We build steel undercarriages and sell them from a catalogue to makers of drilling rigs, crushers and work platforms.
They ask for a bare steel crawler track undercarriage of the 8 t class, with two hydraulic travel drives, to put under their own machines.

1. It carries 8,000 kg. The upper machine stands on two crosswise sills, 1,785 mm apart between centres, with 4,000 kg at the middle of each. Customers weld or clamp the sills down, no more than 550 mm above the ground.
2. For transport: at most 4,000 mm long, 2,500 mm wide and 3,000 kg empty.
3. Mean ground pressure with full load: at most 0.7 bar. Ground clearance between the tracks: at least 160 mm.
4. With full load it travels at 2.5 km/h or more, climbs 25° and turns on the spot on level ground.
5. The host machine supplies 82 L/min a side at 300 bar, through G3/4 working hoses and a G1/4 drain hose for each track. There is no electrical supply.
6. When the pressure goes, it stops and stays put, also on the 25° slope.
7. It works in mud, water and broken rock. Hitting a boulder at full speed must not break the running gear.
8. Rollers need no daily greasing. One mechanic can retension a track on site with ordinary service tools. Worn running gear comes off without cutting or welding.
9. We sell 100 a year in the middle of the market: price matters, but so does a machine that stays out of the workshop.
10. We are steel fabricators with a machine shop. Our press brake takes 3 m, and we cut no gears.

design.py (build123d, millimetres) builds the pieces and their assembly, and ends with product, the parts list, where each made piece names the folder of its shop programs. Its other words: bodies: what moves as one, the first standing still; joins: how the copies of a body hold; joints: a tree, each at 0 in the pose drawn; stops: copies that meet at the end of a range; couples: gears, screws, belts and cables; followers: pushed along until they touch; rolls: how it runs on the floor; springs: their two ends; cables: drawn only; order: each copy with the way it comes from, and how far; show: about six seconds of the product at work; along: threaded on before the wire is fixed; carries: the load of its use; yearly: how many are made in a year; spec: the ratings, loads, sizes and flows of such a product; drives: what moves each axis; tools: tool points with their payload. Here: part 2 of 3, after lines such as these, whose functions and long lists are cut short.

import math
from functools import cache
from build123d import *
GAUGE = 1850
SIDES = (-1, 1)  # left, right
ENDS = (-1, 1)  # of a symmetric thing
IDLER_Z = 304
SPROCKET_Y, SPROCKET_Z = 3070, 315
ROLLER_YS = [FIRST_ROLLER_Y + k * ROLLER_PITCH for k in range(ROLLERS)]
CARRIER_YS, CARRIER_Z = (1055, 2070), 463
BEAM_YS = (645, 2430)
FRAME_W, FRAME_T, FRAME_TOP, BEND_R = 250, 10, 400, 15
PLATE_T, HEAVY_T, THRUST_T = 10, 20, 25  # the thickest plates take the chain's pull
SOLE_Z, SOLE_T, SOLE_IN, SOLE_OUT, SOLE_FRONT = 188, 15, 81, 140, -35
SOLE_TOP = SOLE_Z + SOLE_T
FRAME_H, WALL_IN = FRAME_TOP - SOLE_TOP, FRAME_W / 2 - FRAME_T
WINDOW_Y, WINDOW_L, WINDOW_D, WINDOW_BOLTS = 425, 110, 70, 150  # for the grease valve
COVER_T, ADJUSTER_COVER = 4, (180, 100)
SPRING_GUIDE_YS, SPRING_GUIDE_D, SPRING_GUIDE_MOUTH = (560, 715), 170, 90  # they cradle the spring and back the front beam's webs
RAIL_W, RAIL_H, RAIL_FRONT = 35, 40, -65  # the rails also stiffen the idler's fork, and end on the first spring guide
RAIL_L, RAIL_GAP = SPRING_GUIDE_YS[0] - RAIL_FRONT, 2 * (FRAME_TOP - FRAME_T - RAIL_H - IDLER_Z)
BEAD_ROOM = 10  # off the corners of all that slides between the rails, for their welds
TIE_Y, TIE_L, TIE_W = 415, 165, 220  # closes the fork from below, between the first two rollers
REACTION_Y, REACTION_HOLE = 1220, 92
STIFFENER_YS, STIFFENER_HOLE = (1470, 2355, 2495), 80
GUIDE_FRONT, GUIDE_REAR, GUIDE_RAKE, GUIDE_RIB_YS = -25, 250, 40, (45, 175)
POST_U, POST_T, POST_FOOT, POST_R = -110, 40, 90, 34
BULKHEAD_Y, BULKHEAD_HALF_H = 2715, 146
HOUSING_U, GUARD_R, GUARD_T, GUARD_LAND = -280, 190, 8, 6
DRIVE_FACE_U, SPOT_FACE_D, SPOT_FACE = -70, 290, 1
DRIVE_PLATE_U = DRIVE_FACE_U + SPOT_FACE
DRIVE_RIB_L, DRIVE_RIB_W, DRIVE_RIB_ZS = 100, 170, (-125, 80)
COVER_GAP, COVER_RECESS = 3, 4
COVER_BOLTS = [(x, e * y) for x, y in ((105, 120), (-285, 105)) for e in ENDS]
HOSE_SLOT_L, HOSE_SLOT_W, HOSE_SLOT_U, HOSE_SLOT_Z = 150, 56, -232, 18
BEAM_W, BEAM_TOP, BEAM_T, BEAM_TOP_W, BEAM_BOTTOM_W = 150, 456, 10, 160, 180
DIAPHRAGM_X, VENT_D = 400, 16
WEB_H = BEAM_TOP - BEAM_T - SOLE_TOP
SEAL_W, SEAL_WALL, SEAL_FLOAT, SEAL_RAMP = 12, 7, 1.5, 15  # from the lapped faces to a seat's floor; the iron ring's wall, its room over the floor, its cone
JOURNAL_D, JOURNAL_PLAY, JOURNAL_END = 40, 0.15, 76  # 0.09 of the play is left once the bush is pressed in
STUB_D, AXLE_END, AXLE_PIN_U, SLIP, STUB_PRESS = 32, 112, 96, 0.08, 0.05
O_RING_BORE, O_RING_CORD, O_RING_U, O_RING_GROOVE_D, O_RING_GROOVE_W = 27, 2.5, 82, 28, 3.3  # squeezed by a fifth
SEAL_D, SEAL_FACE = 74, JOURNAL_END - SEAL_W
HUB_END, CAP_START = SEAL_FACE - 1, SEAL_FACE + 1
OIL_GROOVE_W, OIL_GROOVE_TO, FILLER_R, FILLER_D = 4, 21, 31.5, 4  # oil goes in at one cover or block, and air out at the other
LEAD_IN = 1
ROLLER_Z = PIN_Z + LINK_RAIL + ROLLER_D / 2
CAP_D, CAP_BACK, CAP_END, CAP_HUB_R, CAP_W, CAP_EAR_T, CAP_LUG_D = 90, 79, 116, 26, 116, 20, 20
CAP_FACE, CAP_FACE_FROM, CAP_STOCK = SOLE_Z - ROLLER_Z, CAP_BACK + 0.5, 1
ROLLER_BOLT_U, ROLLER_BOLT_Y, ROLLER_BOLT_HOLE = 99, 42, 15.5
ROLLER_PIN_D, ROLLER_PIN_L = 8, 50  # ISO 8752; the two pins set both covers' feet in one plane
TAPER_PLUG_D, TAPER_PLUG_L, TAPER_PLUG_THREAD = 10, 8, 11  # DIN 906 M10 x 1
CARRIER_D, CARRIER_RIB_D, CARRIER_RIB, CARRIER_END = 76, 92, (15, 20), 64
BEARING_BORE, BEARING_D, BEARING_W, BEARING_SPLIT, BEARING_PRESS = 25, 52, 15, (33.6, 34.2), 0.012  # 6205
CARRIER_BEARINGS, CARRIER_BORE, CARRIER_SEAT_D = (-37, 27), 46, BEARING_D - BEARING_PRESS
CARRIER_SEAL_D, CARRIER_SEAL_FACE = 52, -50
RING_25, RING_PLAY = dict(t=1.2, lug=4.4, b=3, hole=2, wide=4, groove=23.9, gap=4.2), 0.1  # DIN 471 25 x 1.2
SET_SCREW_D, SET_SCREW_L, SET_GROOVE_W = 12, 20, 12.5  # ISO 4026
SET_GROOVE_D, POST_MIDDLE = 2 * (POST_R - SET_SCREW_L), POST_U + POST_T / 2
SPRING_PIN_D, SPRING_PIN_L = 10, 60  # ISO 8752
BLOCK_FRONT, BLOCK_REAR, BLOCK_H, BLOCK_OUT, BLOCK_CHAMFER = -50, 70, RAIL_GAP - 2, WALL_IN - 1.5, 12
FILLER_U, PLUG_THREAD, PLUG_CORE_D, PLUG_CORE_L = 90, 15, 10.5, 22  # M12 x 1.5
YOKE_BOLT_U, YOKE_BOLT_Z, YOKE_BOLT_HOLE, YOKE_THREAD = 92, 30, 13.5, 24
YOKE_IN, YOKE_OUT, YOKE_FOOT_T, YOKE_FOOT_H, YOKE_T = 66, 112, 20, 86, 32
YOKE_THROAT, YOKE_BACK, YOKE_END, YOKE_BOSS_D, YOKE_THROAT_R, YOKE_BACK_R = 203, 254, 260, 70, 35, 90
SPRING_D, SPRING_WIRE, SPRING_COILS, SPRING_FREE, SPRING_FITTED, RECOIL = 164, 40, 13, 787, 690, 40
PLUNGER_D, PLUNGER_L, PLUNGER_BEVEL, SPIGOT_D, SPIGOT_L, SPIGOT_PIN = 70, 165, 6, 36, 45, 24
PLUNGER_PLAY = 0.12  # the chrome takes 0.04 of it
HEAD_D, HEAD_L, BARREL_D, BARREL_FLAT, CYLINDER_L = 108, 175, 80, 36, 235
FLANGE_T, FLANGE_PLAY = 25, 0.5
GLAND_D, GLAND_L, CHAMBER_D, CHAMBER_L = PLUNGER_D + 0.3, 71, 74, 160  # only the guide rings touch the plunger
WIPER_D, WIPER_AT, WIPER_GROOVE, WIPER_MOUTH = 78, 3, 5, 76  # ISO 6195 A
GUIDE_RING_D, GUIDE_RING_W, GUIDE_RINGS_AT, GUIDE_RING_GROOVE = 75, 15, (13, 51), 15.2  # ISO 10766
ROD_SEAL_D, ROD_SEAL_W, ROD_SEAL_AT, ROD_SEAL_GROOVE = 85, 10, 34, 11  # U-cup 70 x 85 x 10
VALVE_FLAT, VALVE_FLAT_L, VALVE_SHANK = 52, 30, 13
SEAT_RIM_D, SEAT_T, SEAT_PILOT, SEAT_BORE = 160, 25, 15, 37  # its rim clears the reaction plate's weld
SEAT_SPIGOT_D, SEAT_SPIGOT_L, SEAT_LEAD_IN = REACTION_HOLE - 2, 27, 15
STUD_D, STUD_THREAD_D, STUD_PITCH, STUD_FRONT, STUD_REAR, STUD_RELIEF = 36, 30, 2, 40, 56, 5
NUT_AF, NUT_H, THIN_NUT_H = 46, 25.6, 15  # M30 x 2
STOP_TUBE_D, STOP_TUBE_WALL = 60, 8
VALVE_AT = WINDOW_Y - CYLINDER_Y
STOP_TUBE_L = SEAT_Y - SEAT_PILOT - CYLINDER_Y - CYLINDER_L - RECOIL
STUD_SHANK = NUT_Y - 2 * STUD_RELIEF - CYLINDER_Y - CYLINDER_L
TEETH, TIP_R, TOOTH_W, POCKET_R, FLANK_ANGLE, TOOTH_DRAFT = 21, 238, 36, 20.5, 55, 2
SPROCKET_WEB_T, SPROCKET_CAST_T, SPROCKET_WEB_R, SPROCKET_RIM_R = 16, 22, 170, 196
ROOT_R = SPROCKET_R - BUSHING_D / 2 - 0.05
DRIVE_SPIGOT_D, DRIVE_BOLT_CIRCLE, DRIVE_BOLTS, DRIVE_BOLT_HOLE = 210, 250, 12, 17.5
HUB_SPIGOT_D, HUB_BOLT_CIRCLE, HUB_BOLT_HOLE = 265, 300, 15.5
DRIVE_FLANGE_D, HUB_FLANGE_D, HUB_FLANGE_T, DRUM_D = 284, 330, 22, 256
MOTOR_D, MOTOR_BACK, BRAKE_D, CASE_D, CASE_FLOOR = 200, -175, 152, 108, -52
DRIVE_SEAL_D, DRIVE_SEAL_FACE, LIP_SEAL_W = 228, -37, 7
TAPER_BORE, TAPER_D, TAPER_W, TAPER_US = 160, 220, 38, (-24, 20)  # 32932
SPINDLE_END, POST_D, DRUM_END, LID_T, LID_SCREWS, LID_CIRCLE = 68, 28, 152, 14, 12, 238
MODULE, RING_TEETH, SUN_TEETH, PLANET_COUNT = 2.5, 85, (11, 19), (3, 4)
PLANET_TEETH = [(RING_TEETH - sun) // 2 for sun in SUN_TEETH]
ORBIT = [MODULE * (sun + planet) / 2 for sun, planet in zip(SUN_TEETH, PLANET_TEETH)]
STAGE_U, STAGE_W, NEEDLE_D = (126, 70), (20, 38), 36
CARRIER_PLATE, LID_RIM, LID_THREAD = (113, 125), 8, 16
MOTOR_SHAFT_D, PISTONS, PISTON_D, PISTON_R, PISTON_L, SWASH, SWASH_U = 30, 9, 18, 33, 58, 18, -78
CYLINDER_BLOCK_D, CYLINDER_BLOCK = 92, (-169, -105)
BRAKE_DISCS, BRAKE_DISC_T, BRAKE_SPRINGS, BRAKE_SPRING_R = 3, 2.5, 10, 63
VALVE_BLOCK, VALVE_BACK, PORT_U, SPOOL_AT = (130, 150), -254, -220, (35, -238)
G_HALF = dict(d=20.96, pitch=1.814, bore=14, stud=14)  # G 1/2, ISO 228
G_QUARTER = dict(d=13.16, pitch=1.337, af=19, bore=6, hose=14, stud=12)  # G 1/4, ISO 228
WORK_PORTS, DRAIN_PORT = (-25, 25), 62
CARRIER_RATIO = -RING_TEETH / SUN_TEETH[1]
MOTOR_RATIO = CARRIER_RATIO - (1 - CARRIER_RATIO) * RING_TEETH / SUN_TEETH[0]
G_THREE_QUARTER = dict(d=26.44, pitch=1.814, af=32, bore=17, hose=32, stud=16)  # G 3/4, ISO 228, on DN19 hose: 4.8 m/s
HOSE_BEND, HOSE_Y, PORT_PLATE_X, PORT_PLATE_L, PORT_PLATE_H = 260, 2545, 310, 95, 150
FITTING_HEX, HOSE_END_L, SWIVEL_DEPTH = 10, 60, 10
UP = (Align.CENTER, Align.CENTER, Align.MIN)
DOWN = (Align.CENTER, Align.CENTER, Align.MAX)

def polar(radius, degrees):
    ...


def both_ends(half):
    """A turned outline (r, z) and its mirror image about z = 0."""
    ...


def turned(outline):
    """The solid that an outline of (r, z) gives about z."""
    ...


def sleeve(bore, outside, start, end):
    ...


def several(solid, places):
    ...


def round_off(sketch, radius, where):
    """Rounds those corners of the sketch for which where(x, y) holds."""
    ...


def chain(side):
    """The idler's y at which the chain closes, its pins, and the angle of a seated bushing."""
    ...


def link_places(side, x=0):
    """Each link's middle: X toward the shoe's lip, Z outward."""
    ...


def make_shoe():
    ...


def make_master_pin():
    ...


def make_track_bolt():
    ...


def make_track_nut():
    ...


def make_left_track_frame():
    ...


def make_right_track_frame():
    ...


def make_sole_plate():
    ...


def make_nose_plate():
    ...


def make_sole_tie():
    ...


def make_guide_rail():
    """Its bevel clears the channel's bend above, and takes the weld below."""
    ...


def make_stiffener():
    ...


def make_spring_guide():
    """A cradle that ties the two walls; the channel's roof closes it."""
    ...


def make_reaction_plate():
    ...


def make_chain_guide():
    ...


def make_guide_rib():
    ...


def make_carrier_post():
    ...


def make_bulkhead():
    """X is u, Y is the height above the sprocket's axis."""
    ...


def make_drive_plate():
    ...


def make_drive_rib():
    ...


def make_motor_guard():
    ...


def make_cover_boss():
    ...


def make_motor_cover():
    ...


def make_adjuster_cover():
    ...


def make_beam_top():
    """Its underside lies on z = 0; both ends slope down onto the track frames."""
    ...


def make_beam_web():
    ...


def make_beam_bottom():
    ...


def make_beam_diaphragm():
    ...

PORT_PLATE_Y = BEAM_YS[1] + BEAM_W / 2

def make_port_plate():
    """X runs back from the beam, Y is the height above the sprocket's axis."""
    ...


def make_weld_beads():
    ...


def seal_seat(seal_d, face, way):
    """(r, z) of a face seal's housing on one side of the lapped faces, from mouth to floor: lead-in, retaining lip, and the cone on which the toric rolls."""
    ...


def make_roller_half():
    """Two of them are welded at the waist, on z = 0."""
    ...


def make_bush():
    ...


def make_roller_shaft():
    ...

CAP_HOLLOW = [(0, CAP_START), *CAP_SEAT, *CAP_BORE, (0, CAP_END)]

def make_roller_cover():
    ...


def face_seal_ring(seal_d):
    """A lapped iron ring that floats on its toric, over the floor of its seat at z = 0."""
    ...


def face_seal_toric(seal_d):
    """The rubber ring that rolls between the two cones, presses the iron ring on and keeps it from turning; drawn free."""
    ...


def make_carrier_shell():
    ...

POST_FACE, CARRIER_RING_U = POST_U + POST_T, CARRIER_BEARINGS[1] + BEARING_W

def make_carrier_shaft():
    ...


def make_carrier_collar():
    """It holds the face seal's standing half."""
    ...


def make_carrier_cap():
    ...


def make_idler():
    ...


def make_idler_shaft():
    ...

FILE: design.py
def make_slide_block():
    with BuildPart() as block:
        with BuildSketch(Plane.XY.offset(CAP_START)) as outline:
            with Locations((BLOCK_FRONT, 0)):
                Rectangle(BLOCK_REAR - BLOCK_FRONT, BLOCK_H, align=(Align.MIN, Align.CENTER))
            chamfer(outline.vertices().group_by(Axis.X)[0], BLOCK_CHAMFER)
            chamfer(outline.vertices().group_by(Axis.X)[-1], LEAD_IN)
        extrude(amount=BLOCK_OUT - CAP_START)
        with BuildSketch(Plane.YZ), Locations([(e * BLOCK_H / 2, BLOCK_OUT) for e in ENDS]):
            RegularPolygon(BEAD_ROOM, 4)
        extrude(amount=BLOCK_REAR, both=True, mode=Mode.SUBTRACT)
        add(turned(CAP_HOLLOW), mode=Mode.SUBTRACT)
        with Locations(Plane((0, 0, AXLE_PIN_U), z_dir=(0, 1, 0))):
            Hole(SPRING_PIN_D / 2)
        with Locations([Plane((BLOCK_REAR, e * YOKE_BOLT_Z, YOKE_BOLT_U), z_dir=(1, 0, 0)) for e in ENDS]):
            Hole(6, YOKE_THREAD)  # M12
            Hole(5.1, YOKE_THREAD + 6)
        with Locations(Plane((BLOCK_FRONT, 0, FILLER_U), z_dir=(-1, 0, 0))):
            Hole(6, PLUG_THREAD)  # M12 x 1.5
            Hole(PLUG_CORE_D / 2, PLUG_CORE_L)
        with Locations((-FILLER_R, 0, JOURNAL_END)):
            Cylinder(FILLER_D / 2, FILLER_U - JOURNAL_END, align=UP, mode=Mode.SUBTRACT)
    return block.part


def yoke_body(stock=0):
    """The casting about the idler's axis: X across, Y toward the tensioner."""
    with BuildPart() as yoke:
        with BuildSketch() as arms:
            with Locations((0, BLOCK_REAR)):
                Rectangle(2 * YOKE_OUT, YOKE_BACK - BLOCK_REAR, align=(Align.CENTER, Align.MIN))
                Rectangle(2 * YOKE_IN, YOKE_THROAT - BLOCK_REAR, align=(Align.CENTER, Align.MIN), mode=Mode.SUBTRACT)
            round_off(arms, YOKE_BACK_R, lambda x, y: y == YOKE_BACK)
            round_off(arms, YOKE_THROAT_R, lambda x, y: y == YOKE_THROAT)
        extrude(amount=YOKE_T / 2, both=True)
        with Locations([(e * (YOKE_IN + YOKE_OUT) / 2, BLOCK_REAR - stock, 0) for e in ENDS]):
            Box(YOKE_OUT - YOKE_IN, YOKE_FOOT_T + stock, YOKE_FOOT_H, align=(Align.CENTER, Align.MIN, Align.CENTER))
        chamfer(yoke.edges().filter_by(Axis.Y).filter_by(lambda e: abs(e.center().X) > YOKE_OUT - 0.01 and abs(e.center().Z) > YOKE_T), BEAD_ROOM)
        fillet(yoke.edges().filter_by(Axis.X).filter_by(lambda e: abs(e.center().Y - BLOCK_REAR - YOKE_FOOT_T) < 0.01 and abs(e.center().Z) < YOKE_T), 3)
        with Locations(Plane((0, YOKE_THROAT, 0), z_dir=(0, 1, 0))):
            Cylinder(YOKE_BOSS_D / 2, YOKE_END + stock - YOKE_THROAT, align=UP)
    return yoke.part


def make_yoke():
    with BuildPart() as yoke:
        add(yoke_body())
        with Locations(Plane((0, YOKE_END, 0), (1, 0, 0), (0, 1, 0))):
            CounterSinkHole(SPIGOT_D / 2, SPIGOT_D / 2 + LEAD_IN, counter_sink_angle=90)
        with Locations(Plane((0, BLOCK_REAR, 0), (1, 0, 0), (0, -1, 0))):
            with GridLocations(2 * YOKE_BOLT_U, 2 * YOKE_BOLT_Z, 2, 2):
                Hole(YOKE_BOLT_HOLE / 2, YOKE_FOOT_T)
        with Locations((0, YOKE_END - SPIGOT_PIN, 0)):
            Hole(SPRING_PIN_D / 2)
    return yoke.part


PLUNGER_SPIGOT = [(SPIGOT_D / 2 - LEAD_IN, -SPIGOT_L), ((SPIGOT_D - SLIP) / 2, LEAD_IN - SPIGOT_L), ((SPIGOT_D - SLIP) / 2, 0), ((PLUNGER_D - PLUNGER_PLAY) / 2, 0)]
PLUNGER_NOSE = [((PLUNGER_D - PLUNGER_PLAY) / 2, PLUNGER_L - PLUNGER_BEVEL), (PLUNGER_D / 2 - 2.2, PLUNGER_L)]  # 20 degrees, for the seal


def make_plunger():
    with BuildPart() as plunger:
        add(turned([(0, -SPIGOT_L), *PLUNGER_SPIGOT, *PLUNGER_NOSE, (0, PLUNGER_L)]))
        with Locations(Plane((0, 0, -SPIGOT_PIN), z_dir=(0, 1, 0))):
            Hole(SPRING_PIN_D / 2)
    return plunger.part


CYLINDER_HEAD = [(HEAD_D / 2 - 2, 0), (HEAD_D / 2, 2), (HEAD_D / 2, HEAD_L)]
CYLINDER_BARREL = [(BARREL_D / 2, HEAD_L), (BARREL_D / 2, CYLINDER_L - 4), (BARREL_D / 2 - 4, CYLINDER_L)]
CYLINDER_BORE = [(WIPER_MOUTH / 2 + 0.5, 0), (WIPER_MOUTH / 2, 0.5), (WIPER_MOUTH / 2, WIPER_AT + WIPER_GROOVE), (GLAND_D / 2, WIPER_AT + WIPER_GROOVE), (GLAND_D / 2, GLAND_L),
                 (CHAMBER_D / 2, GLAND_L), (CHAMBER_D / 2, CHAMBER_L)]
GLAND_GROOVES = [("wiper", WIPER_D, WIPER_AT, WIPER_GROOVE), *[("guide ring", GUIDE_RING_D, at, GUIDE_RING_GROOVE) for at in GUIDE_RINGS_AT], ("seal", ROD_SEAL_D, ROD_SEAL_AT, ROD_SEAL_GROOVE)]


def make_grease_cylinder():
    with BuildPart() as cylinder:
        add(turned([*CYLINDER_HEAD, *CYLINDER_BARREL, (0, CYLINDER_L), (0, CHAMBER_L), *CYLINDER_BORE[::-1]]))
        for _, d, at, width in GLAND_GROOVES:
            add(sleeve(PLUNGER_D, d, at, at + width), mode=Mode.SUBTRACT)
        with Locations((0, 0, CYLINDER_L)):
            Hole(STUD_THREAD_D / 2, STUD_FRONT + 4)  # M30 x 2
            Hole(STUD_THREAD_D / 2 - STUD_PITCH / 2, STUD_FRONT + 10)
        with Locations((BARREL_FLAT, 0, HEAD_L)):
            Box(BARREL_D, BARREL_D, CYLINDER_L, align=(Align.MIN, Align.CENTER, Align.MIN), mode=Mode.SUBTRACT)
        with Locations(Plane((VALVE_FLAT, 0, VALVE_AT), (0, 1, 0), (1, 0, 0))):
            Box(HEAD_D, VALVE_FLAT_L, HEAD_D, align=UP, mode=Mode.SUBTRACT)
            Hole(7, VALVE_FLAT)  # M14 x 1.5
    return cylinder.part


def make_spring_flange():
    """The spring's front seat. Its ears slide between the rails and carry the cylinder, whose flat they keep toward the window."""
    with BuildPart() as flange:
        with BuildSketch() as outline:
            Rectangle(2 * BLOCK_OUT, BLOCK_H)
            chamfer(outline.vertices(), BEAD_ROOM)
            Circle(SEAT_RIM_D / 2)
        extrude(amount=FLANGE_T)
        with BuildSketch():
            Circle(BARREL_D / 2 + FLANGE_PLAY)
            with Locations((BARREL_FLAT + FLANGE_PLAY, 0)):
                Rectangle(BARREL_D, BARREL_D, align=(Align.MIN, Align.CENTER), mode=Mode.SUBTRACT)
        extrude(amount=FLANGE_T, mode=Mode.SUBTRACT)
    return flange.part


def make_recoil_spring():
    """As fitted: a closed and ground coil at each end, and the active coils between."""
    closed, turns, each = SPRING_WIRE + 1, SPRING_COILS + 2, 12
    pitch = (SPRING_FITTED - 2 * closed) / SPRING_COILS
    height = lambda t: closed * t + (pitch - closed) * min(max(t - 1, 0), SPRING_COILS)
    with BuildPart() as spring:
        with BuildLine() as coil:
            Spline([polar((SPRING_D - SPRING_WIRE) / 2, 360 * k / each) + Vector(0, 0, height(k / each)) for k in range(turns * each + 1)])
        with BuildSketch(Plane(coil.line @ 0, z_dir=coil.line % 0)):
            RegularPolygon(SPRING_WIRE / 2, 8)
        sweep(is_frenet=True)
        Box(2 * SPRING_D, 2 * SPRING_D, SPRING_FITTED, align=UP, mode=Mode.INTERSECT)
    return spring.part


SEAT_FRONT = [(BARREL_D / 2 - 3, -SEAT_PILOT), (BARREL_D / 2, 3 - SEAT_PILOT), (BARREL_D / 2, 0), (SEAT_RIM_D / 2, 0)]
SEAT_REAR = [(SEAT_RIM_D / 2, SEAT_T - 2), (SEAT_RIM_D / 2 - 2, SEAT_T), (SEAT_SPIGOT_D / 2, SEAT_T), (SEAT_SPIGOT_D / 2, SEAT_T + SEAT_SPIGOT_L - SEAT_LEAD_IN),
             (SEAT_SPIGOT_D / 2 - SEAT_LEAD_IN, SEAT_T + SEAT_SPIGOT_L)]


def make_spring_seat():
    return turned([(SEAT_BORE / 2, -SEAT_PILOT), *SEAT_FRONT, *SEAT_REAR, (SEAT_BORE / 2, SEAT_T + SEAT_SPIGOT_L)])


def make_stop_tube():
    return sleeve(STOP_TUBE_D - 2 * STOP_TUBE_WALL, STOP_TUBE_D, 0, STOP_TUBE_L)


STUD_RELIEF_D = STUD_THREAD_D - 1.5 * STUD_PITCH


def stud_end(length):
    """From the shank's shoulder: relief, thread and chamfer."""
    return [(STUD_RELIEF_D / 2, 0), (STUD_RELIEF_D / 2, STUD_RELIEF), (STUD_THREAD_D / 2, STUD_RELIEF), (STUD_THREAD_D / 2, length - STUD_PITCH), (STUD_THREAD_D / 2 - STUD_PITCH, length), (0, length)]


def make_spring_bolt():
    return turned([*[(r, -z) for r, z in reversed(stud_end(STUD_FRONT))], (STUD_D / 2, 0), (STUD_D / 2, STUD_SHANK), *[(r, STUD_SHANK + z) for r, z in stud_end(STUD_REAR)]])


# ======== Sprocket

def sprocket_body(stock=0):
    """The toothed ring; as cast, with stock in its bore."""
    seat = Vector(ROOT_R + POCKET_R, 0) + polar(POCKET_R, 180 - FLANK_ANGLE)
    way = polar(1, 90 - FLANK_ANGLE)
    tip = seat + way * (math.sqrt(seat.dot(way) ** 2 + TIP_R**2 - seat.length**2) - seat.dot(way))
    below = lambda p: Vector(p.X, -p.Y)
    with BuildPart() as sprocket:
        with BuildSketch():
            with BuildLine():
                for k in range(TEETH):
                    at = lambda p, step=0: p.rotate(Axis.Z, (k + step) * 360 / TEETH)
                    Line(at(below(tip)), at(below(seat)))
                    ThreePointArc(at(below(seat)), at(Vector(ROOT_R, 0)), at(seat))
                    Polyline(at(seat), at(tip), at(below(tip), 1))
            make_face()
        extrude(amount=TOOTH_W / 2, taper=TOOTH_DRAFT)
        mirror(about=Plane.XY)
        half = [(HUB_SPIGOT_D / 2 - stock, SPROCKET_CAST_T / 2), (SPROCKET_WEB_R + 3, SPROCKET_CAST_T / 2), (SPROCKET_RIM_R, TOOTH_W / 2), (0, TOOTH_W / 2)]
        add(turned([*[(r, -z) for r, z in reversed(half)], (HUB_SPIGOT_D / 2 - 1.2 * stock, 0), *half]), mode=Mode.SUBTRACT)
    return sprocket.part


def make_sprocket():
    with BuildPart() as sprocket:
        add(sprocket_body())
        for e in ENDS:
            add(sleeve(DRUM_D, 2 * SPROCKET_WEB_R, e * SPROCKET_WEB_T / 2, e * TOOTH_W), mode=Mode.SUBTRACT)
        chamfer(sprocket.edges().filter_by(GeomType.CIRCLE).filter_by(lambda e: abs(e.radius - HUB_SPIGOT_D / 2) < 0.01), LEAD_IN)
        with PolarLocations(HUB_BOLT_CIRCLE / 2, DRIVE_BOLTS):
            Hole(HUB_BOLT_HOLE / 2)
    return sprocket.part


# ======== Travel drive, bought as a unit: Z is u, its ports face -X

def gear_outline(teeth, tip=0.8, root=1.2, backlash=0.3):
    """Involute stub teeth, 20 degrees, with a tooth on +X."""
    pitch = MODULE * teeth / 2
    base = pitch * math.cos(math.radians(20))
    involute = lambda r: math.tan(a := math.acos(min(base / r, 1))) - a
    half = lambda r: math.degrees((math.pi * MODULE / 2 - backlash) / (2 * pitch) + involute(pitch) - involute(r))
    radii = (pitch - root * MODULE, pitch, pitch + tip * MODULE)
    flank = [(r, min(half(r), half(pitch) + 90 / teeth * 0.55)) for r in radii]
    tooth = [(r, -a) for r, a in flank] + flank[::-1]
    return [tuple(polar(r, a + k * 360 / teeth))[:2] for k in range(teeth) for r, a in tooth]


def gear(teeth, bore, start, width):
    with BuildPart() as wheel:
        with BuildSketch(Plane.XY.offset(start)):
            Polygon(*gear_outline(teeth), align=None)
            if bore:
                Circle(bore / 2, mode=Mode.SUBTRACT)
        extrude(amount=width)
    return wheel.part


DRIVE_THREAD, MOTOR_BEARING, MOTOR_SEAL, TAIL_BEARING = 24, (62, CASE_FLOOR, CASE_FLOOR + 16), (47, CASE_FLOOR + 18, CASE_FLOOR + 25), (20, 28, MOTOR_BACK - 18)
HUB_FACE = -SPROCKET_WEB_T / 2
VALVE_PLATE_U, DOWEL_D, DOWEL_R = MOTOR_BACK - 15, 5, 41


def make_drive_spindle():
    seal_floor, flange_back = DRIVE_SEAL_FACE - SEAL_W, DRIVE_SEAL_FACE - 1
    outside = [(MOTOR_D / 2, MOTOR_BACK), (MOTOR_D / 2, DRIVE_FACE_U - 22), (DRIVE_SPIGOT_D / 2 - 0.03, DRIVE_FACE_U - 18), (DRIVE_SPIGOT_D / 2 - 0.03, DRIVE_FACE_U), (DRIVE_FLANGE_D / 2, DRIVE_FACE_U),
               (DRIVE_FLANGE_D / 2, flange_back), *seal_seat(DRIVE_SEAL_D, DRIVE_SEAL_FACE, -1), (TAPER_BORE / 2 + 10, seal_floor), (TAPER_BORE / 2 + 10, TAPER_US[0]),
               (TAPER_BORE / 2, TAPER_US[0]), (TAPER_BORE / 2, SPINDLE_END)]
    inside = [(45, SPINDLE_END), (45, MOTOR_SEAL[2]), (MOTOR_SEAL[0] / 2, MOTOR_SEAL[2]), (MOTOR_SEAL[0] / 2, MOTOR_BEARING[2]), (MOTOR_BEARING[0] / 2, MOTOR_BEARING[2]), (MOTOR_BEARING[0] / 2, CASE_FLOOR),
              (CASE_D / 2, CASE_FLOOR), (CASE_D / 2, CYLINDER_BLOCK[1]), (BRAKE_D / 2, CYLINDER_BLOCK[1]), (BRAKE_D / 2, MOTOR_BACK)]
    with BuildPart() as spindle:
        add(turned(outside + inside))
        with Locations((0, 0, SPINDLE_END)), PolarLocations(ORBIT[1], PLANET_COUNT[1]):
            Cylinder(POST_D / 2, STAGE_U[1] + STAGE_W[1] + 2 - SPINDLE_END, align=UP)
        with Locations((0, 0, DRIVE_FACE_U)), PolarLocations(DRIVE_BOLT_CIRCLE / 2, DRIVE_BOLTS, 180 / DRIVE_BOLTS):
            Cylinder(8, DRIVE_THREAD, align=UP, mode=Mode.SUBTRACT)  # M16
    return spindle.part


def make_drive_valve_block():
    length, height = VALVE_BLOCK
    with BuildPart() as block:
        with Locations((0, 0, MOTOR_BACK)):
            Cylinder(MOTOR_D / 2, MOTOR_BACK - VALVE_PLATE_U - 3, align=DOWN)
            Box(length, height, MOTOR_BACK - VALVE_BACK, align=DOWN)
        with BuildSketch(Plane.YZ.offset(length / 2)):  # caps of the crossover relief valves
            with Locations([(z, PORT_U) for z in WORK_PORTS]):
                RegularPolygon(13.5, 6, major_radius=False)
        extrude(amount=20)
        with BuildSketch(Plane.XZ):  # caps of the counterbalance valve
            with Locations(SPOOL_AT):
                RegularPolygon(15, 6, major_radius=False)
        extrude(amount=height / 2 + 12, both=True)
        with BuildSketch(Plane.XY.offset(VALVE_PLATE_U + 3)):  # screw heads
            with Locations([polar(88, a + 90 * k) for k in range(4) for a in (-14, 14)]):
                Circle(8)
        extrude(amount=-8)
        with Locations(Plane((SPOOL_AT[0], 0, SPOOL_AT[1]), z_dir=(0, 1, 0))):
            Cylinder(10, height, mode=Mode.SUBTRACT)
        for y, port, way in [*[(z, G_HALF, PISTON_R - 5) for z in WORK_PORTS], *[(e * DRAIN_PORT, G_QUARTER, DRAIN_PORT - 4) for e in ENDS]]:
            with Locations(Plane((-length / 2, y, PORT_U), z_dir=(-1, 0, 0))):
                Hole(port["d"] / 2, port["stud"] + 3)
                Hole(port["bore"] / 2, length / 2 + 4 + (SPOOL_AT[0] if port is G_HALF else 0))
            with Locations((0, math.copysign(way, y), MOTOR_BACK)):
                Hole(port["bore"] / 2 + 1, MOTOR_BACK - PORT_U)
        with Locations([(SPOOL_AT[0], z, PORT_U) for z in WORK_PORTS]):
            Hole(4, PORT_U - SPOOL_AT[1])
        with Locations((0, 0, MOTOR_BACK)):
            Hole(TAIL_BEARING[1] / 2, MOTOR_BACK - TAIL_BEARING[2] + 2)
            with Locations((DOWEL_R, 0)):
                Cylinder(DOWEL_D / 2, 4, align=UP)
    return block.part


def make_drive_spool():
    near, far = WORK_PORTS[1] - 8, WORK_PORTS[1] + 8
    with BuildPart() as spool:
        with Locations(Plane((SPOOL_AT[0], 0, SPOOL_AT[1]), z_dir=(0, 1, 0))):
            add(turned(both_ends([(10, near), (6, near), (6, far), (10, far), (10, 50), (7, 50), (7, VALVE_BLOCK[1] / 2), (0, VALVE_BLOCK[1] / 2)])))
    return spool.part


def make_drive_valve_plate():
    with BuildPart() as plate:
        with BuildSketch(Plane.XY.offset(MOTOR_BACK)):
            Circle(CYLINDER_BLOCK_D / 2)
            Circle(TAIL_BEARING[1] / 2, mode=Mode.SUBTRACT)
            with Locations((DOWEL_R, 0)):
                Circle(DOWEL_D / 2, mode=Mode.SUBTRACT)
            for middle in (90, 270):
                SlotArc(Edge.make_three_point_arc(*[polar(PISTON_R, middle + a) for a in (-60, 0, 60)]), 10, mode=Mode.SUBTRACT)
        extrude(amount=CYLINDER_BLOCK[0] - MOTOR_BACK - 0.05)
    return plate.part


def make_drive_swash_plate():
    with BuildPart() as plate:
        add(sleeve(MOTOR_SHAFT_D + 6, CASE_D, CYLINDER_BLOCK[1], CASE_FLOOR))
        split(bisect_by=Plane((0, 0, SWASH_U), z_dir=(-math.sin(math.radians(SWASH)), 0, math.cos(math.radians(SWASH)))))
    return plate.part


def make_drive_rotor():
    """The motor's shaft with the cylinder barrel and the first sun."""
    with BuildPart() as rotor:
        add(turned([(0, TAIL_BEARING[2]), (TAIL_BEARING[0] / 2 - 0.03, TAIL_BEARING[2]), (TAIL_BEARING[0] / 2 - 0.03, CYLINDER_BLOCK[0]), (CYLINDER_BLOCK_D / 2, CYLINDER_BLOCK[0]), (CYLINDER_BLOCK_D / 2, CYLINDER_BLOCK[1]),
                    (MOTOR_SHAFT_D / 2 - 0.03, CYLINDER_BLOCK[1]), (MOTOR_SHAFT_D / 2 - 0.03, 0), (10, 10), (10, STAGE_U[0]), (0, STAGE_U[0])]))
        add(gear(SUN_TEETH[0], 0, STAGE_U[0], STAGE_W[0]))
        with Locations((0, 0, CYLINDER_BLOCK[1])), PolarLocations(PISTON_R, PISTONS):
            Hole(PISTON_D / 2, CYLINDER_BLOCK[1] - CYLINDER_BLOCK[0] - 6)
            Hole(5, CYLINDER_BLOCK[1] - CYLINDER_BLOCK[0])
    return rotor.part


def make_drive_piston():
    with BuildPart() as piston:
        Cylinder(PISTON_D / 2 - 0.03, PISTON_L, align=DOWN)
        Sphere(PISTON_D / 2 - 0.03)
    return piston.part


def brake_stack(first, bore, outside):
    places = [Pos(0, 0, CYLINDER_BLOCK[1] - (2 * k + first + 1) * (BRAKE_DISC_T + 0.05)) for k in range(BRAKE_DISCS)]
    return several(sleeve(bore, outside, 0, BRAKE_DISC_T), places)


BRAKE_FACE, BRAKE_BACK, BRAKE_POCKET = CYLINDER_BLOCK[1] - 2 * BRAKE_DISCS * (BRAKE_DISC_T + 0.05), MOTOR_BACK + 3, 30


def make_drive_brake_piston():
    with BuildPart() as piston:
        add(sleeve(CYLINDER_BLOCK_D + 8, BRAKE_D, BRAKE_BACK, BRAKE_FACE))
        with Locations((0, 0, BRAKE_BACK)), PolarLocations(BRAKE_SPRING_R, BRAKE_SPRINGS):
            Cylinder(8, BRAKE_POCKET, align=UP, mode=Mode.SUBTRACT)
    return piston.part


def make_drive_brake_springs():
    return several(sleeve(9, 15.5, MOTOR_BACK, BRAKE_BACK + BRAKE_POCKET), [Pos(polar(BRAKE_SPRING_R, k * 360 / BRAKE_SPRINGS)) for k in range(BRAKE_SPRINGS)])


def make_drive_motor_bearings():
    parts = [sleeve(MOTOR_SHAFT_D, *MOTOR_BEARING), sleeve(*TAIL_BEARING, MOTOR_BACK + 4)]
    return Part(Compound([part.solid() for part in parts]).wrapped)


def taper_ring(outer):
    """One ring of a 32932; the cone is drawn with its rollers. Its wide face lies on z = 0."""
    wide, narrow = TAPER_D / 2 - 6, TAPER_D / 2 - 14
    if outer:
        return turned([(wide + 0.05, 8), (TAPER_D / 2, 8), (TAPER_D / 2, TAPER_W), (narrow + 0.05, TAPER_W)])
    return turned([(TAPER_BORE / 2, 0), (narrow, 0), (narrow, 6), (wide, 8), (narrow, TAPER_W), (narrow - 8, TAPER_W - 2), (narrow - 8, TAPER_W), (TAPER_BORE / 2, TAPER_W)])


TAPER_PLACES = [Pos(0, 0, TAPER_US[0]), Pos(0, 0, TAPER_US[1] + TAPER_W) * Rot(180, 0, 0)]


def make_drive_ring_nut():
    with BuildPart() as nut:
        add(sleeve(TAPER_BORE, TAPER_BORE + 28, TAPER_US[1] + TAPER_W, SPINDLE_END))
        with PolarLocations(TAPER_BORE / 2 + 14, 4, 45):
            Box(10, 14, 2 * SPINDLE_END, mode=Mode.SUBTRACT)
    return nut.part


def make_drive_hub():
    seal_floor, start, shoulder = DRIVE_SEAL_FACE + SEAL_W, DRIVE_SEAL_FACE + 1, (TAPER_US[0] + TAPER_W, TAPER_US[1])
    outside = [(HUB_SPIGOT_D / 2, start), (HUB_SPIGOT_D / 2, HUB_FACE - HUB_FLANGE_T), (HUB_FLANGE_D / 2, HUB_FACE - HUB_FLANGE_T), (HUB_FLANGE_D / 2, HUB_FACE),
               (HUB_SPIGOT_D / 2 - 0.03, HUB_FACE), (HUB_SPIGOT_D / 2 - 0.03, 14), (DRUM_D / 2, 22), (DRUM_D / 2, DRUM_END)]
    inside = [(50, DRUM_END), (50, SPINDLE_END + 1), (TAPER_D / 2, SPINDLE_END + 1), (TAPER_D / 2, shoulder[1]), (TAPER_D / 2 - 10, shoulder[1]), (TAPER_D / 2 - 10, shoulder[0]), (TAPER_D / 2, shoulder[0]),
              (TAPER_D / 2, seal_floor), *seal_seat(DRIVE_SEAL_D, DRIVE_SEAL_FACE, 1)[::-1]]
    with BuildPart() as hub:
        add(turned(outside + inside))
        with BuildSketch(Plane.XY.offset(SPINDLE_END)):
            Polygon(*gear_outline(RING_TEETH, tip=1.2, root=0.8, backlash=-0.3), align=None)
        extrude(amount=DRUM_END, mode=Mode.SUBTRACT)
        with Locations((0, 0, HUB_FACE)), PolarLocations(HUB_BOLT_CIRCLE / 2, DRIVE_BOLTS):
            Hole(7, HUB_FLANGE_T)  # M14
        with Locations((0, 0, DRUM_END)), PolarLocations(LID_CIRCLE / 2, LID_SCREWS):
            Hole(4, LID_THREAD)  # M8
    return hub.part


def make_drive_lid():
    with BuildPart() as lid:
        add(turned([(0, DRUM_END), (DRUM_D / 2, DRUM_END), (DRUM_D / 2, DRUM_END + LID_RIM), (LID_CIRCLE / 2 - 10, DRUM_END + LID_RIM), (LID_CIRCLE / 2 - 16, DRUM_END + LID_T), (0, DRUM_END + LID_T)]))
        with PolarLocations(LID_CIRCLE / 2, LID_SCREWS):
            Hole(4.5)
        with BuildSketch(Plane.XY.offset(DRUM_END + LID_T)):  # fill and drain plugs
            with PolarLocations(80, 2, 0, 180):
                Circle(11)
                RegularPolygon(4, 6, major_radius=False, mode=Mode.SUBTRACT)
        extrude(amount=3)
    return lid.part


def make_drive_carrier():
    """The first stage's planet carrier with the second sun."""
    bore = 26
    with BuildPart() as carrier:
        add(gear(SUN_TEETH[1], bore, STAGE_U[1], CARRIER_PLATE[0] - STAGE_U[1]))
        add(sleeve(bore, 2 * ORBIT[0] + POST_D + 8, *CARRIER_PLATE))
        with Locations((0, 0, CARRIER_PLATE[1])), PolarLocations(ORBIT[0], PLANET_COUNT[0]):
            Cylinder(POST_D / 2, STAGE_U[0] + STAGE_W[0] + 2 - CARRIER_PLATE[1], align=UP)
    return carrier.part


def needle_bearings(stage):
    """A needle cage between two thrust washers on each planet post."""
    start, end = STAGE_U[stage], STAGE_U[stage] + STAGE_W[stage]
    floor, rim = (CARRIER_PLATE[1], SPINDLE_END)[stage], NEEDLE_D / 2 + 4
    cage = turned([(POST_D / 2, floor), (rim, floor), (rim, start - 0.1), (NEEDLE_D / 2 - 0.03, start - 0.1), (NEEDLE_D / 2 - 0.03, end + 0.1), (rim, end + 0.1), (rim, end + 2), (POST_D / 2, end + 2)])
    return several(cage, [Pos(polar(ORBIT[stage], k * 360 / PLANET_COUNT[stage])) for k in range(PLANET_COUNT[stage])])


def drive_place(side):
    return Plane((side * GAUGE / 2, SPROCKET_Y, SPROCKET_Z), (0, 1, 0), (side, 0, 0)).location


def drive_turn(side, ratio=1):
    """Degrees by which a part of the drive stands turned, if it turns ratio times as fast as the hub."""
    return side * chain(side)[2] * ratio


PLANET_RATIOS = (CARRIER_RATIO + (1 - CARRIER_RATIO) * RING_TEETH / PLANET_TEETH[0], RING_TEETH / PLANET_TEETH[1])


def planet_places(side, stage):
    orbit = drive_turn(side, (CARRIER_RATIO, 0)[stage])
    phase = lambda a: a + 180 + (180 + a * SUN_TEETH[stage]) / PLANET_TEETH[stage] + drive_turn(side, PLANET_RATIOS[stage])
    return [drive_place(side) * Pos(polar(ORBIT[stage], a + orbit)) * Rot(0, 0, phase(a)) for a in range(0, 360, 360 // PLANET_COUNT[stage])]


def piston_places(side):
    tilt = math.radians(SWASH)
    bores = [polar(PISTON_R, drive_turn(side, MOTOR_RATIO) + k * 360 / PISTONS) for k in range(PISTONS)]
    return [drive_place(side) * Pos(p.X, p.Y, SWASH_U + p.X * math.tan(tilt) - PISTON_D / 2 / math.cos(tilt)) for p in bores]


# ======== Standard parts

HEX_HEADS = {8: (13, 5.3), 10: (16, 6.4), 12: (18, 7.5), 14: (21, 8.8), 16: (24, 10)}  # ISO 4017: across flats, height


def hexagon(across_flats, start, height):
    r = across_flats / 2
    with BuildPart() as prism:
        with BuildSketch(Plane.XY.offset(start)):
            RegularPolygon(r, 6, major_radius=False)
        extrude(amount=height)
        add(turned([(0, start), (r * 1.2, start), (r * 1.2, start + height - r * 0.14), (r * 0.96, start + height), (0, start + height)]), mode=Mode.INTERSECT)
    return prism.part


def hex_bolt(d, length):
    with BuildPart() as bolt:
        add(hexagon(HEX_HEADS[d][0], 0, HEX_HEADS[d][1]))
        Cylinder(d / 2, length, align=DOWN)
    return bolt.part


def hex_nut(d, across_flats, height):
    with BuildPart() as nut:
        add(hexagon(across_flats, 0, height))
        Hole(d / 2)
    return nut.part


def circlip(t, lug, b, hole, wide, groove, gap):
    inner, across = groove / 2, (gap + wide) / 2
    with BuildPart() as ring:
        with BuildSketch():
            with Locations((0, 0.2 * b)):
                Circle(inner + 0.8 * b)
            with Locations([(e * across, -0.6 * inner) for e in ENDS]):
                Rectangle(wide, inner + lug, align=(Align.CENTER, Align.MAX))
            Circle(inner + lug, mode=Mode.INTERSECT)
            Circle(inner, mode=Mode.SUBTRACT)
            Rectangle(gap, inner + 2 * lug, align=(Align.CENTER, Align.MAX), mode=Mode.SUBTRACT)
            with Locations([(e * across, -math.sqrt((inner + lug - hole) ** 2 - across**2)) for e in ENDS]):
                Circle(hole / 2, mode=Mode.SUBTRACT)
        extrude(amount=t)
    return ring.part


def screw_plug(d, length, collar, socket):
    with BuildPart() as plug:
        Cylinder(d / 2, length, align=DOWN)
        Cylinder(collar / 2, 3, align=UP)
        with BuildSketch(Plane.XY.offset(3)):
            RegularPolygon(socket / 2, 6, major_radius=False)
        extrude(amount=-7, mode=Mode.SUBTRACT)
    return plug.part


def make_taper_plug():
    # Its thread tapers 1:16, and is drawn straight
    with BuildPart() as plug:
        Cylinder(TAPER_PLUG_D / 2, TAPER_PLUG_L, align=DOWN)
        chamfer(plug.edges().filter_by(GeomType.CIRCLE), 0.6)
        with BuildSketch():
            RegularPolygon(2.5, 6, major_radius=False)
        extrude(amount=-4, mode=Mode.SUBTRACT)
    return plug.part


def make_set_screw():
    with BuildPart() as screw:
        Cylinder(SET_SCREW_D / 2, SET_SCREW_L, align=DOWN)
        chamfer(screw.edges().sort_by(Axis.Z)[0], 0.6)
        with BuildSketch():
            RegularPolygon(3, 6, major_radius=False)
        extrude(amount=-8, mode=Mode.SUBTRACT)
    return screw.part


def slotted_pin(d, length, wall, taper):
    """ISO 8752, from z = 0 down."""
    with BuildPart() as pin:
        with Locations((0, 0, -length / 2)):
            Cylinder(d / 2, length)
            chamfer(pin.edges().filter_by(GeomType.CIRCLE), taper, wall / 2)
            Cylinder(d / 2 - wall, length, mode=Mode.SUBTRACT)
        with Locations((0, -d / 2, -length / 2)):
            Box(0.12 * d, d, length, mode=Mode.SUBTRACT)
    return pin.part


def make_plunger_wiper():
    """Its back lies in the groove from z = 0, and its lip points out of the gland."""
    r = PLUNGER_D / 2
    return turned([(WIPER_D / 2 + 0.1, 0), (WIPER_D / 2 + 0.1, WIPER_GROOVE), (r + 0.6, WIPER_GROOVE), (r + 0.6, 0), (r - 0.4, -2.5), (r + 0.6, -3), (WIPER_MOUTH / 2 - 0.2, 0)])


def make_plunger_guide_ring():
    with BuildPart() as ring:
        add(sleeve(PLUNGER_D, GUIDE_RING_D, 0, GUIDE_RING_W))
        Box(GUIDE_RING_D, 2, GUIDE_RING_W, align=(Align.MIN, Align.CENTER, Align.MIN), mode=Mode.SUBTRACT)
    return ring.part


def make_plunger_seal():
    # The anti-extrusion ring in its heel is drawn as part of it
    r, w, h = PLUNGER_D / 2, (ROD_SEAL_D - PLUNGER_D) / 2, ROD_SEAL_W
    lips = [(0.5, 0.55), (0.25, 1), (0.05, 1), (-0.07, 0.82), (0.05, 0.4), (0.02, 0.06), (0.07, 0), (0.93, 0), (0.98, 0.06), (0.95, 0.4), (1.07, 0.82), (0.95, 1), (0.75, 1)]
    with BuildPart() as seal:
        with BuildSketch(Plane.XZ) as section:
            Polygon(*[(r + a * w, b * h) for a, b in lips], align=None)
            round_off(section, 0.1 * w, lambda x, z: abs(x - r - w / 2) < 0.01)
        revolve(axis=Axis.Z)
    return seal.part


def make_o_ring():
    with BuildPart() as ring:
        Torus((O_RING_BORE + O_RING_CORD) / 2, O_RING_CORD / 2)
    return ring.part


def lip_seal(bore, outside, width):
    """Its open side faces +z."""
    r, h = bore / 2, (outside - bore) / 2
    return turned([(r + a * h, b * width) for a, b in ((0.2, 0), (0.93, 0), (1, 0.1), (1, 0.9), (0.93, 1), (0.72, 1), (0.65, 0.35), (0.35, 0.35), (0.3, 0.95), (0.15, 0.95), (0, 0.72))])


def make_grease_valve():
    with BuildPart() as valve:
        Cylinder(7, VALVE_SHANK, align=DOWN)
        add(hexagon(19, 0, 20))
        add(turned([(0, 20), (4.5, 20), (4.5, 24), (2.4, 26), (2.4, 28), (3.25, 29.5), (2.2, 32), (0, 32)]))
        Hole(1)
    return valve.part

def fitting(line, port, shank):
    """A hexagon with a stud for the line's hose above, and the port's thread, of the length shank, below."""
    with BuildPart() as body:
        add(hexagon(line["af"], 0, FITTING_HEX))
        Cylinder(line["d"] / 2, FITTING_HEX + line["stud"], align=UP)
        Cylinder(port["d"] / 2, shank, align=DOWN)
        Hole(port["bore"] / 2)
    return body.part


def hose_end(port):
    """Swivel nut and crimped ferrule; the nut's rim lies on z = 0."""
    nut, r = 0.35 * HOSE_END_L, port["hose"] / 2 + 3
    with BuildPart() as end:
        add(hexagon(port["af"], 0, nut))
        add(turned([(0, nut), (r - 3, nut), (r - 3, nut + 4), (r, nut + 5), (r, HOSE_END_L - 1), (r - 1, HOSE_END_L), (0, HOSE_END_L)]))
        Cylinder(port["d"] / 2, SWIVEL_DEPTH, align=UP, mode=Mode.SUBTRACT)
        Hole(port["bore"] / 2)
    return end.part


def make_edge_guard():
    with BuildPart() as guard:
        for grow, height, mode in ((10, THRUST_T + 6, Mode.ADD), (12, THRUST_T, Mode.SUBTRACT), (0, THRUST_T, Mode.ADD), (-6, THRUST_T + 6, Mode.SUBTRACT)):
            with BuildSketch():
                SlotOverall(HOSE_SLOT_L + grow, HOSE_SLOT_W + grow, rotation=90)
            extrude(amount=height / 2, both=True, mode=mode)
    return guard.part


# ======== Places

def across(side, y, z, u=0, out=1):
    """Z outboard (inboard if out is -1), X toward the rear."""
    return Plane((side * (GAUGE / 2 + u), y, z), (0, 1, 0), (side * out, 0, 0)).location


def upright(side, y, z, u=0, out=1):
    """Z outboard (inboard if out is -1), Y up."""
    return Plane((side * (GAUGE / 2 + u), y, z), (0, side * out, 0), (side * out, 0, 0)).location


def lengthwise(side, y, z=IDLER_Z, u=0):
    """Z toward the rear, X outboard."""
    return Plane((side * (GAUGE / 2 + u), y, z), (side, 0, 0), (0, 1, 0)).location


def facing(x, y, z, right=1):
    """A plate that stands across the machine: X toward right, Y up."""
    return Plane((x, y, z), (right, 0, 0), (0, -right, 0)).location


def standing(x, y=0, z=0):
    """A plate that stands along the machine: X toward the rear, Y up, Z toward +x."""
    return Plane((x, y, z), (0, 1, 0), (1, 0, 0)).location


def rail_place(side, e, h):
    """On the wall toward e in x, above or below the idler; the bevel faces the wall, away from the slideway."""
    return Plane((side * GAUGE / 2 + e * (WALL_IN - RAIL_W / 2), RAIL_FRONT + RAIL_L / 2, IDLER_Z + h * (RAIL_GAP + RAIL_H) / 2), (e, 0, 0), (0, -e * h, 0)).location


def idler_y(side):
    return chain(side)[0]


def motor_port(side, z, out=0):
    return Plane((side * (GAUGE / 2 + PORT_U), SPROCKET_Y - VALVE_BLOCK[0] / 2 - out, SPROCKET_Z + z), (1, 0, 0), (0, -1, 0)).location


def plate_port(side, z, out=0):
    return Plane((side * (PORT_PLATE_X + PLATE_T / 2 + out), HOSE_Y, SPROCKET_Z + z), (0, 1, 0), (side, 0, 0)).location


def seal_seats(face):
    """The inner and the outer half of a face seal."""
    return Pos(0, 0, face - SEAL_W), Pos(0, 0, face + SEAL_W) * Rot(180, 0, 0)


def swivel(port):
    """From a fitting's seat to the rim of the hose's nut."""
    return FITTING_HEX + port["stud"] - SWIVEL_DEPTH


UNION_SHANK, LOCK_NUT_H = 38, 8
ROLLER_SPOTS = [(s, y) for s in SIDES for y in ROLLER_YS]
CARRIER_SPOTS = [(s, y) for s in SIDES for y in CARRIER_YS]
SHOE_PLACES = [place for s in SIDES for place in link_places(s, s * GAUGE / 2)]
ROLLER_ENDS = [upright(s, y, ROLLER_Z, out=e) for s, y in ROLLER_SPOTS for e in ENDS]
IDLER_ENDS = [across(s, idler_y(s), IDLER_Z, out=e) for s in SIDES for e in ENDS]
FLIP, PIN_MIDDLE = Rot(180, 0, 0), Pos(0, 0, SPRING_PIN_L / 2)

if __name__ == "__main__":
    shoe, track_bolt, track_nut = make_shoe(), make_track_bolt(), make_track_nut()
    sole, tie, rail, nose_plate, stiffener = make_sole_plate(), make_sole_tie(), make_guide_rail(), make_nose_plate(), make_stiffener()
    spring_guide, reaction_plate, chain_guide, guide_rib, post = make_spring_guide(), make_reaction_plate(), make_chain_guide(), make_guide_rib(), make_carrier_post()
    bulkhead, drive_plate, drive_rib, guard, boss = make_bulkhead(), make_drive_plate(), make_drive_rib(), make_motor_guard(), make_cover_boss()
    motor_cover, adjuster_cover, port_plate, edge_guard = make_motor_cover(), make_adjuster_cover(), make_port_plate(), make_edge_guard()
    beam_top, beam_web, beam_bottom, diaphragm = make_beam_top(), make_beam_web(), make_beam_bottom(), make_beam_diaphragm()
    roller_half, roller_shaft, roller_cover, bush = make_roller_half(), make_roller_shaft(), make_roller_cover(), make_bush()
    seal_ring, toric, roller_pin, oil_plug, idler_plug = face_seal_ring(SEAL_D), face_seal_toric(SEAL_D), slotted_pin(ROLLER_PIN_D, ROLLER_PIN_L, 1.5, 1.8), make_taper_plug(), screw_plug(12, 12, 17, 6)
    carrier_shell, carrier_shaft, carrier_collar, carrier_cap = make_carrier_shell(), make_carrier_shaft(), make_carrier_collar(), make_carrier_cap()
    carrier_seal, carrier_toric, ring_25 = face_seal_ring(CARRIER_SEAL_D), face_seal_toric(CARRIER_SEAL_D), circlip(**RING_25)
    inner_ring, outer_ring = sleeve(BEARING_BORE, BEARING_SPLIT[0], 0, BEARING_W), sleeve(BEARING_SPLIT[1], BEARING_D, 0, BEARING_W)
    idler, idler_shaft, block, yoke, spring_pin, o_ring = make_idler(), make_idler_shaft(), make_slide_block(), make_yoke(), slotted_pin(SPRING_PIN_D, SPRING_PIN_L, 2, 2.2), make_o_ring()
    plunger, cylinder, spring, spring_seat, stop_tube, spring_bolt = make_plunger(), make_grease_cylinder(), make_recoil_spring(), make_spring_seat(), make_stop_tube(), make_spring_bolt()
    spring_flange, wiper, guide_ring = make_spring_flange(), make_plunger_wiper(), make_plunger_guide_ring()
    rod_seal, grease_valve, spring_nut, lock_nut = make_plunger_seal(), make_grease_valve(), hex_nut(STUD_THREAD_D, NUT_AF, NUT_H), hex_nut(STUD_THREAD_D, NUT_AF, THIN_NUT_H)
    sprocket, master_pin, set_screw = make_sprocket(), make_master_pin(), make_set_screw()
    spindle, valve_block, spool, valve_plate, swash_plate = make_drive_spindle(), make_drive_valve_block(), make_drive_spool(), make_drive_valve_plate(), make_drive_swash_plate()
    rotor, piston, brake_piston, brake_springs = make_drive_rotor(), make_drive_piston(), make_drive_brake_piston(), make_drive_brake_springs()
    brake_discs, brake_plates = brake_stack(0, CYLINDER_BLOCK_D, BRAKE_D - 12), brake_stack(1, CYLINDER_BLOCK_D + 8, BRAKE_D)
    motor_bearings, motor_seal = make_drive_motor_bearings(), lip_seal(MOTOR_SHAFT_D, MOTOR_SEAL[0], LIP_SEAL_W)
    cone, cup, ring_nut, hub, lid, carrier = taper_ring(False), taper_ring(True), make_drive_ring_nut(), make_drive_hub(), make_drive_lid(), make_drive_carrier()
    planets, needles = [gear(PLANET_TEETH[k], NEEDLE_D, STAGE_U[k], STAGE_W[k]) for k in (0, 1)], [needle_bearings(k) for k in (0, 1)]
    drive_seal, drive_toric = face_seal_ring(DRIVE_SEAL_D), face_seal_toric(DRIVE_SEAL_D)
    m8, m8_long, m10, m12, m14, m16 = hex_bolt(8, 12), hex_bolt(8, 20), hex_bolt(10, 20), hex_bolt(12, 40), hex_bolt(14, 35), hex_bolt(16, 40)
    work_adapter, drain_adapter = fitting(G_THREE_QUARTER, G_HALF, G_HALF["stud"]), fitting(G_QUARTER, G_QUARTER, G_QUARTER["stud"])
    work_union, drain_union = [fitting(line, line, UNION_SHANK) for line in (G_THREE_QUARTER, G_QUARTER)]
    work_nut, drain_nut = [hex_nut(line["d"], line["af"], LOCK_NUT_H) for line in (G_THREE_QUARTER, G_QUARTER)]
    work_end, drain_end, drain_plug = hose_end(G_THREE_QUARTER), hose_end(G_QUARTER), screw_plug(G_QUARTER["d"], G_QUARTER["stud"], 18, 6)
    turning = lambda side, ratio=1: drive_place(side) * Rot(0, 0, drive_turn(side, ratio))
    sole_place = lambda x, e: Plane((x, 0, SOLE_Z + SOLE_T * (e > 0)), (0, 1, 0), (0, 0, -e)).location

    assembly = Compound(children=[
        Pos(-GAUGE / 2, 0, 0) * make_left_track_frame(),  # Left track frame-1
        Pos(GAUGE / 2, 0, 0) * make_right_track_frame(),  # Right track frame-1
        *[sole_place(s * GAUGE / 2, e) * sole for s in SIDES for e in ENDS],  # Sole plate
        *[Pos(s * GAUGE / 2, TIE_Y, SOLE_Z - PLATE_T) * tie for s in SIDES],  # Sole tie
        *[Pos(s * GAUGE / 2, 0, FRAME_TOP) * nose_plate for s in SIDES],  # Nose plate
        *[rail_place(s, e, h) * rail for s in SIDES for h in (1, -1) for e in ENDS],  # Guide rail
        *[facing(s * GAUGE / 2, y, IDLER_Z, -1) * stiffener for s in SIDES for y in STIFFENER_YS],  # Stiffener
        *[facing(s * GAUGE / 2, y, IDLER_Z, -1) * spring_guide for s in SIDES for y in SPRING_GUIDE_YS],  # Spring guide
        *[facing(s * GAUGE / 2, REACTION_Y, IDLER_Z, -1) * reaction_plate for s in SIDES],  # Reaction plate
        *[standing(s * GAUGE / 2 + e * (SOLE_IN - PLATE_T / 2) - PLATE_T / 2) * chain_guide for s in SIDES for e in ENDS],  # Chain guide
        *[facing(s * GAUGE / 2 + e * SOLE_IN, y, SOLE_Z, e) * guide_rib for s in SIDES for e in ENDS for y in GUIDE_RIB_YS],  # Guide rib
        *[upright(s, y, CARRIER_Z, POST_U) * post for s, y in CARRIER_SPOTS],  # Carrier post
        *[facing(s * GAUGE / 2, BULKHEAD_Y + THRUST_T / 2, SPROCKET_Z, s) * bulkhead for s in SIDES],  # Bulkhead
        *[drive_place(s) * Pos(0, 0, DRIVE_PLATE_U) * drive_plate for s in SIDES],  # Drive plate
        *[Plane((s * (GAUGE / 2 + DRIVE_PLATE_U), BULKHEAD_Y + THRUST_T, SPROCKET_Z + z), (s, 0, 0), (0, 0, s)).location * drive_rib for s in SIDES for z in DRIVE_RIB_ZS],  # Drive rib
        *[drive_place(s) * Pos(0, 0, HOUSING_U) * guard for s in SIDES],  # Motor guard
        *[drive_place(s) * Pos(x, y, HOUSING_U + COVER_RECESS + COVER_T) * FLIP * boss for s in SIDES for x, y in COVER_BOLTS],  # Cover boss
        *[drive_place(s) * Pos(0, 0, HOUSING_U + COVER_RECESS) * motor_cover for s in SIDES],  # Motor cover
        *[drive_place(s) * Pos(x, y, HOUSING_U + COVER_RECESS) * FLIP * m10 for s in SIDES for x, y in COVER_BOLTS],  # Motor cover bolt
        *[across(s, WINDOW_Y, IDLER_Z, FRAME_W / 2) * adjuster_cover for s in SIDES],  # Adjuster cover
        *[across(s, WINDOW_Y + e * WINDOW_BOLTS / 2, IDLER_Z, FRAME_W / 2 + COVER_T) * m8 for s in SIDES for e in ENDS],  # Adjuster cover bolt
        *[Pos(0, y, BEAM_TOP - BEAM_T) * beam_top for y in BEAM_YS],  # Beam top
        *[facing(0, y + e * (BEAM_W - BEAM_T) / 2, SOLE_TOP) * beam_web for y in BEAM_YS for e in ENDS],  # Beam web
        *[Pos(0, y, SOLE_Z) * beam_bottom for y in BEAM_YS],  # Beam bottom
        *[standing(e * DIAPHRAGM_X, y, SOLE_TOP + WEB_H / 2) * diaphragm for y in BEAM_YS for e in ENDS],  # Beam diaphragm
        *[standing(s * PORT_PLATE_X - PLATE_T / 2, PORT_PLATE_Y, SPROCKET_Z) * port_plate for s in SIDES],  # Port plate
        Pos(0, 0, 0) * make_weld_beads(),  # Weld beads-1
        *[end * roller_half for end in ROLLER_ENDS],  # Roller half
        *[upright(s, y, ROLLER_Z) * Rot(0, 0, 90) * roller_shaft for s, y in ROLLER_SPOTS],  # Roller shaft
        *[end * Pos(0, 0, O_RING_U) * o_ring for end in ROLLER_ENDS],  # Roller O-ring
        *[end * roller_cover for end in ROLLER_ENDS],  # Roller cover
        *[end * Pos(ROLLER_PIN_L / 2, 0, AXLE_PIN_U) * Rot(0, 90, 0) * roller_pin for end in ROLLER_ENDS],  # Roller pin
        *[end * Pos(0, -FILLER_R, CAP_END) * oil_plug for end in ROLLER_ENDS],  # Oil plug
        *[end * Pos(e * ROLLER_BOLT_Y, CAP_FACE - CAP_EAR_T, ROLLER_BOLT_U) * Rot(90, 0, 0) * m14 for end in ROLLER_ENDS for e in ENDS],  # Roller bolt
        *[end * bush for end in ROLLER_ENDS + IDLER_ENDS],  # Bush
        *[end * seat * seal_ring for end in ROLLER_ENDS + IDLER_ENDS for seat in seal_seats(SEAL_FACE)],  # Face seal ring
        *[end * seat * toric for end in ROLLER_ENDS + IDLER_ENDS for seat in seal_seats(SEAL_FACE)],  # Face seal toric
        *[upright(s, y, CARRIER_Z) * carrier_shell for s, y in CARRIER_SPOTS],  # Carrier shell
        *[upright(s, y, CARRIER_Z) * carrier_shaft for s, y in CARRIER_SPOTS],  # Carrier shaft
        *[upright(s, y, CARRIER_Z) * carrier_collar for s, y in CARRIER_SPOTS],  # Carrier collar
        *[upright(s, y, CARRIER_Z) * carrier_cap for s, y in CARRIER_SPOTS],  # Carrier cap
        *[upright(s, y, CARRIER_Z, CARRIER_END) * oil_plug for s, y in CARRIER_SPOTS],  # Carrier oil plug
        *[upright(s, y, CARRIER_Z, u) * inner_ring for s, y in CARRIER_SPOTS for u in CARRIER_BEARINGS],  # Bearing inner ring
        *[upright(s, y, CARRIER_Z, u) * outer_ring for s, y in CARRIER_SPOTS for u in CARRIER_BEARINGS],  # Bearing outer ring
        *[upright(s, y, CARRIER_Z) * seat * carrier_seal for s, y in CARRIER_SPOTS for seat in seal_seats(CARRIER_SEAL_FACE)],  # Carrier seal
        *[upright(s, y, CARRIER_Z) * seat * carrier_toric for s, y in CARRIER_SPOTS for seat in seal_seats(CARRIER_SEAL_FACE)],  # Carrier seal toric
        *[upright(s, y, CARRIER_Z, CARRIER_RING_U) * ring_25 for s, y in CARRIER_SPOTS],  # Carrier circlip
        *[Pos(s * (GAUGE / 2 + POST_MIDDLE), y, CARRIER_Z + POST_R) * set_screw for s, y in CARRIER_SPOTS],  # Carrier screw
        *[across(s, idler_y(s), IDLER_Z) * idler for s in SIDES],  # Idler
        *[across(s, idler_y(s), IDLER_Z) * idler_shaft for s in SIDES],  # Idler shaft
        *[end * Pos(0, 0, O_RING_U) * o_ring for end in IDLER_ENDS],  # Idler O-ring
        *[end * block for end in IDLER_ENDS],  # Slide block
        *[end * Pos(BLOCK_FRONT, 0, FILLER_U) * Rot(0, -90, 0) * idler_plug for end in IDLER_ENDS],  # Idler oil plug
        *[end * Pos(0, 0, AXLE_PIN_U) * Rot(90, 0, 0) * PIN_MIDDLE * spring_pin for end in IDLER_ENDS],  # Idler pin
        *[Pos(s * GAUGE / 2, idler_y(s), IDLER_Z) * yoke for s in SIDES],  # Yoke
        *[end * Pos(BLOCK_REAR + YOKE_FOOT_T, e * YOKE_BOLT_Z, YOKE_BOLT_U) * Rot(0, 90, 0) * m12 for end in IDLER_ENDS for e in ENDS],  # Yoke bolt
        *[lengthwise(s, idler_y(s) + YOKE_END) * plunger for s in SIDES],  # Plunger
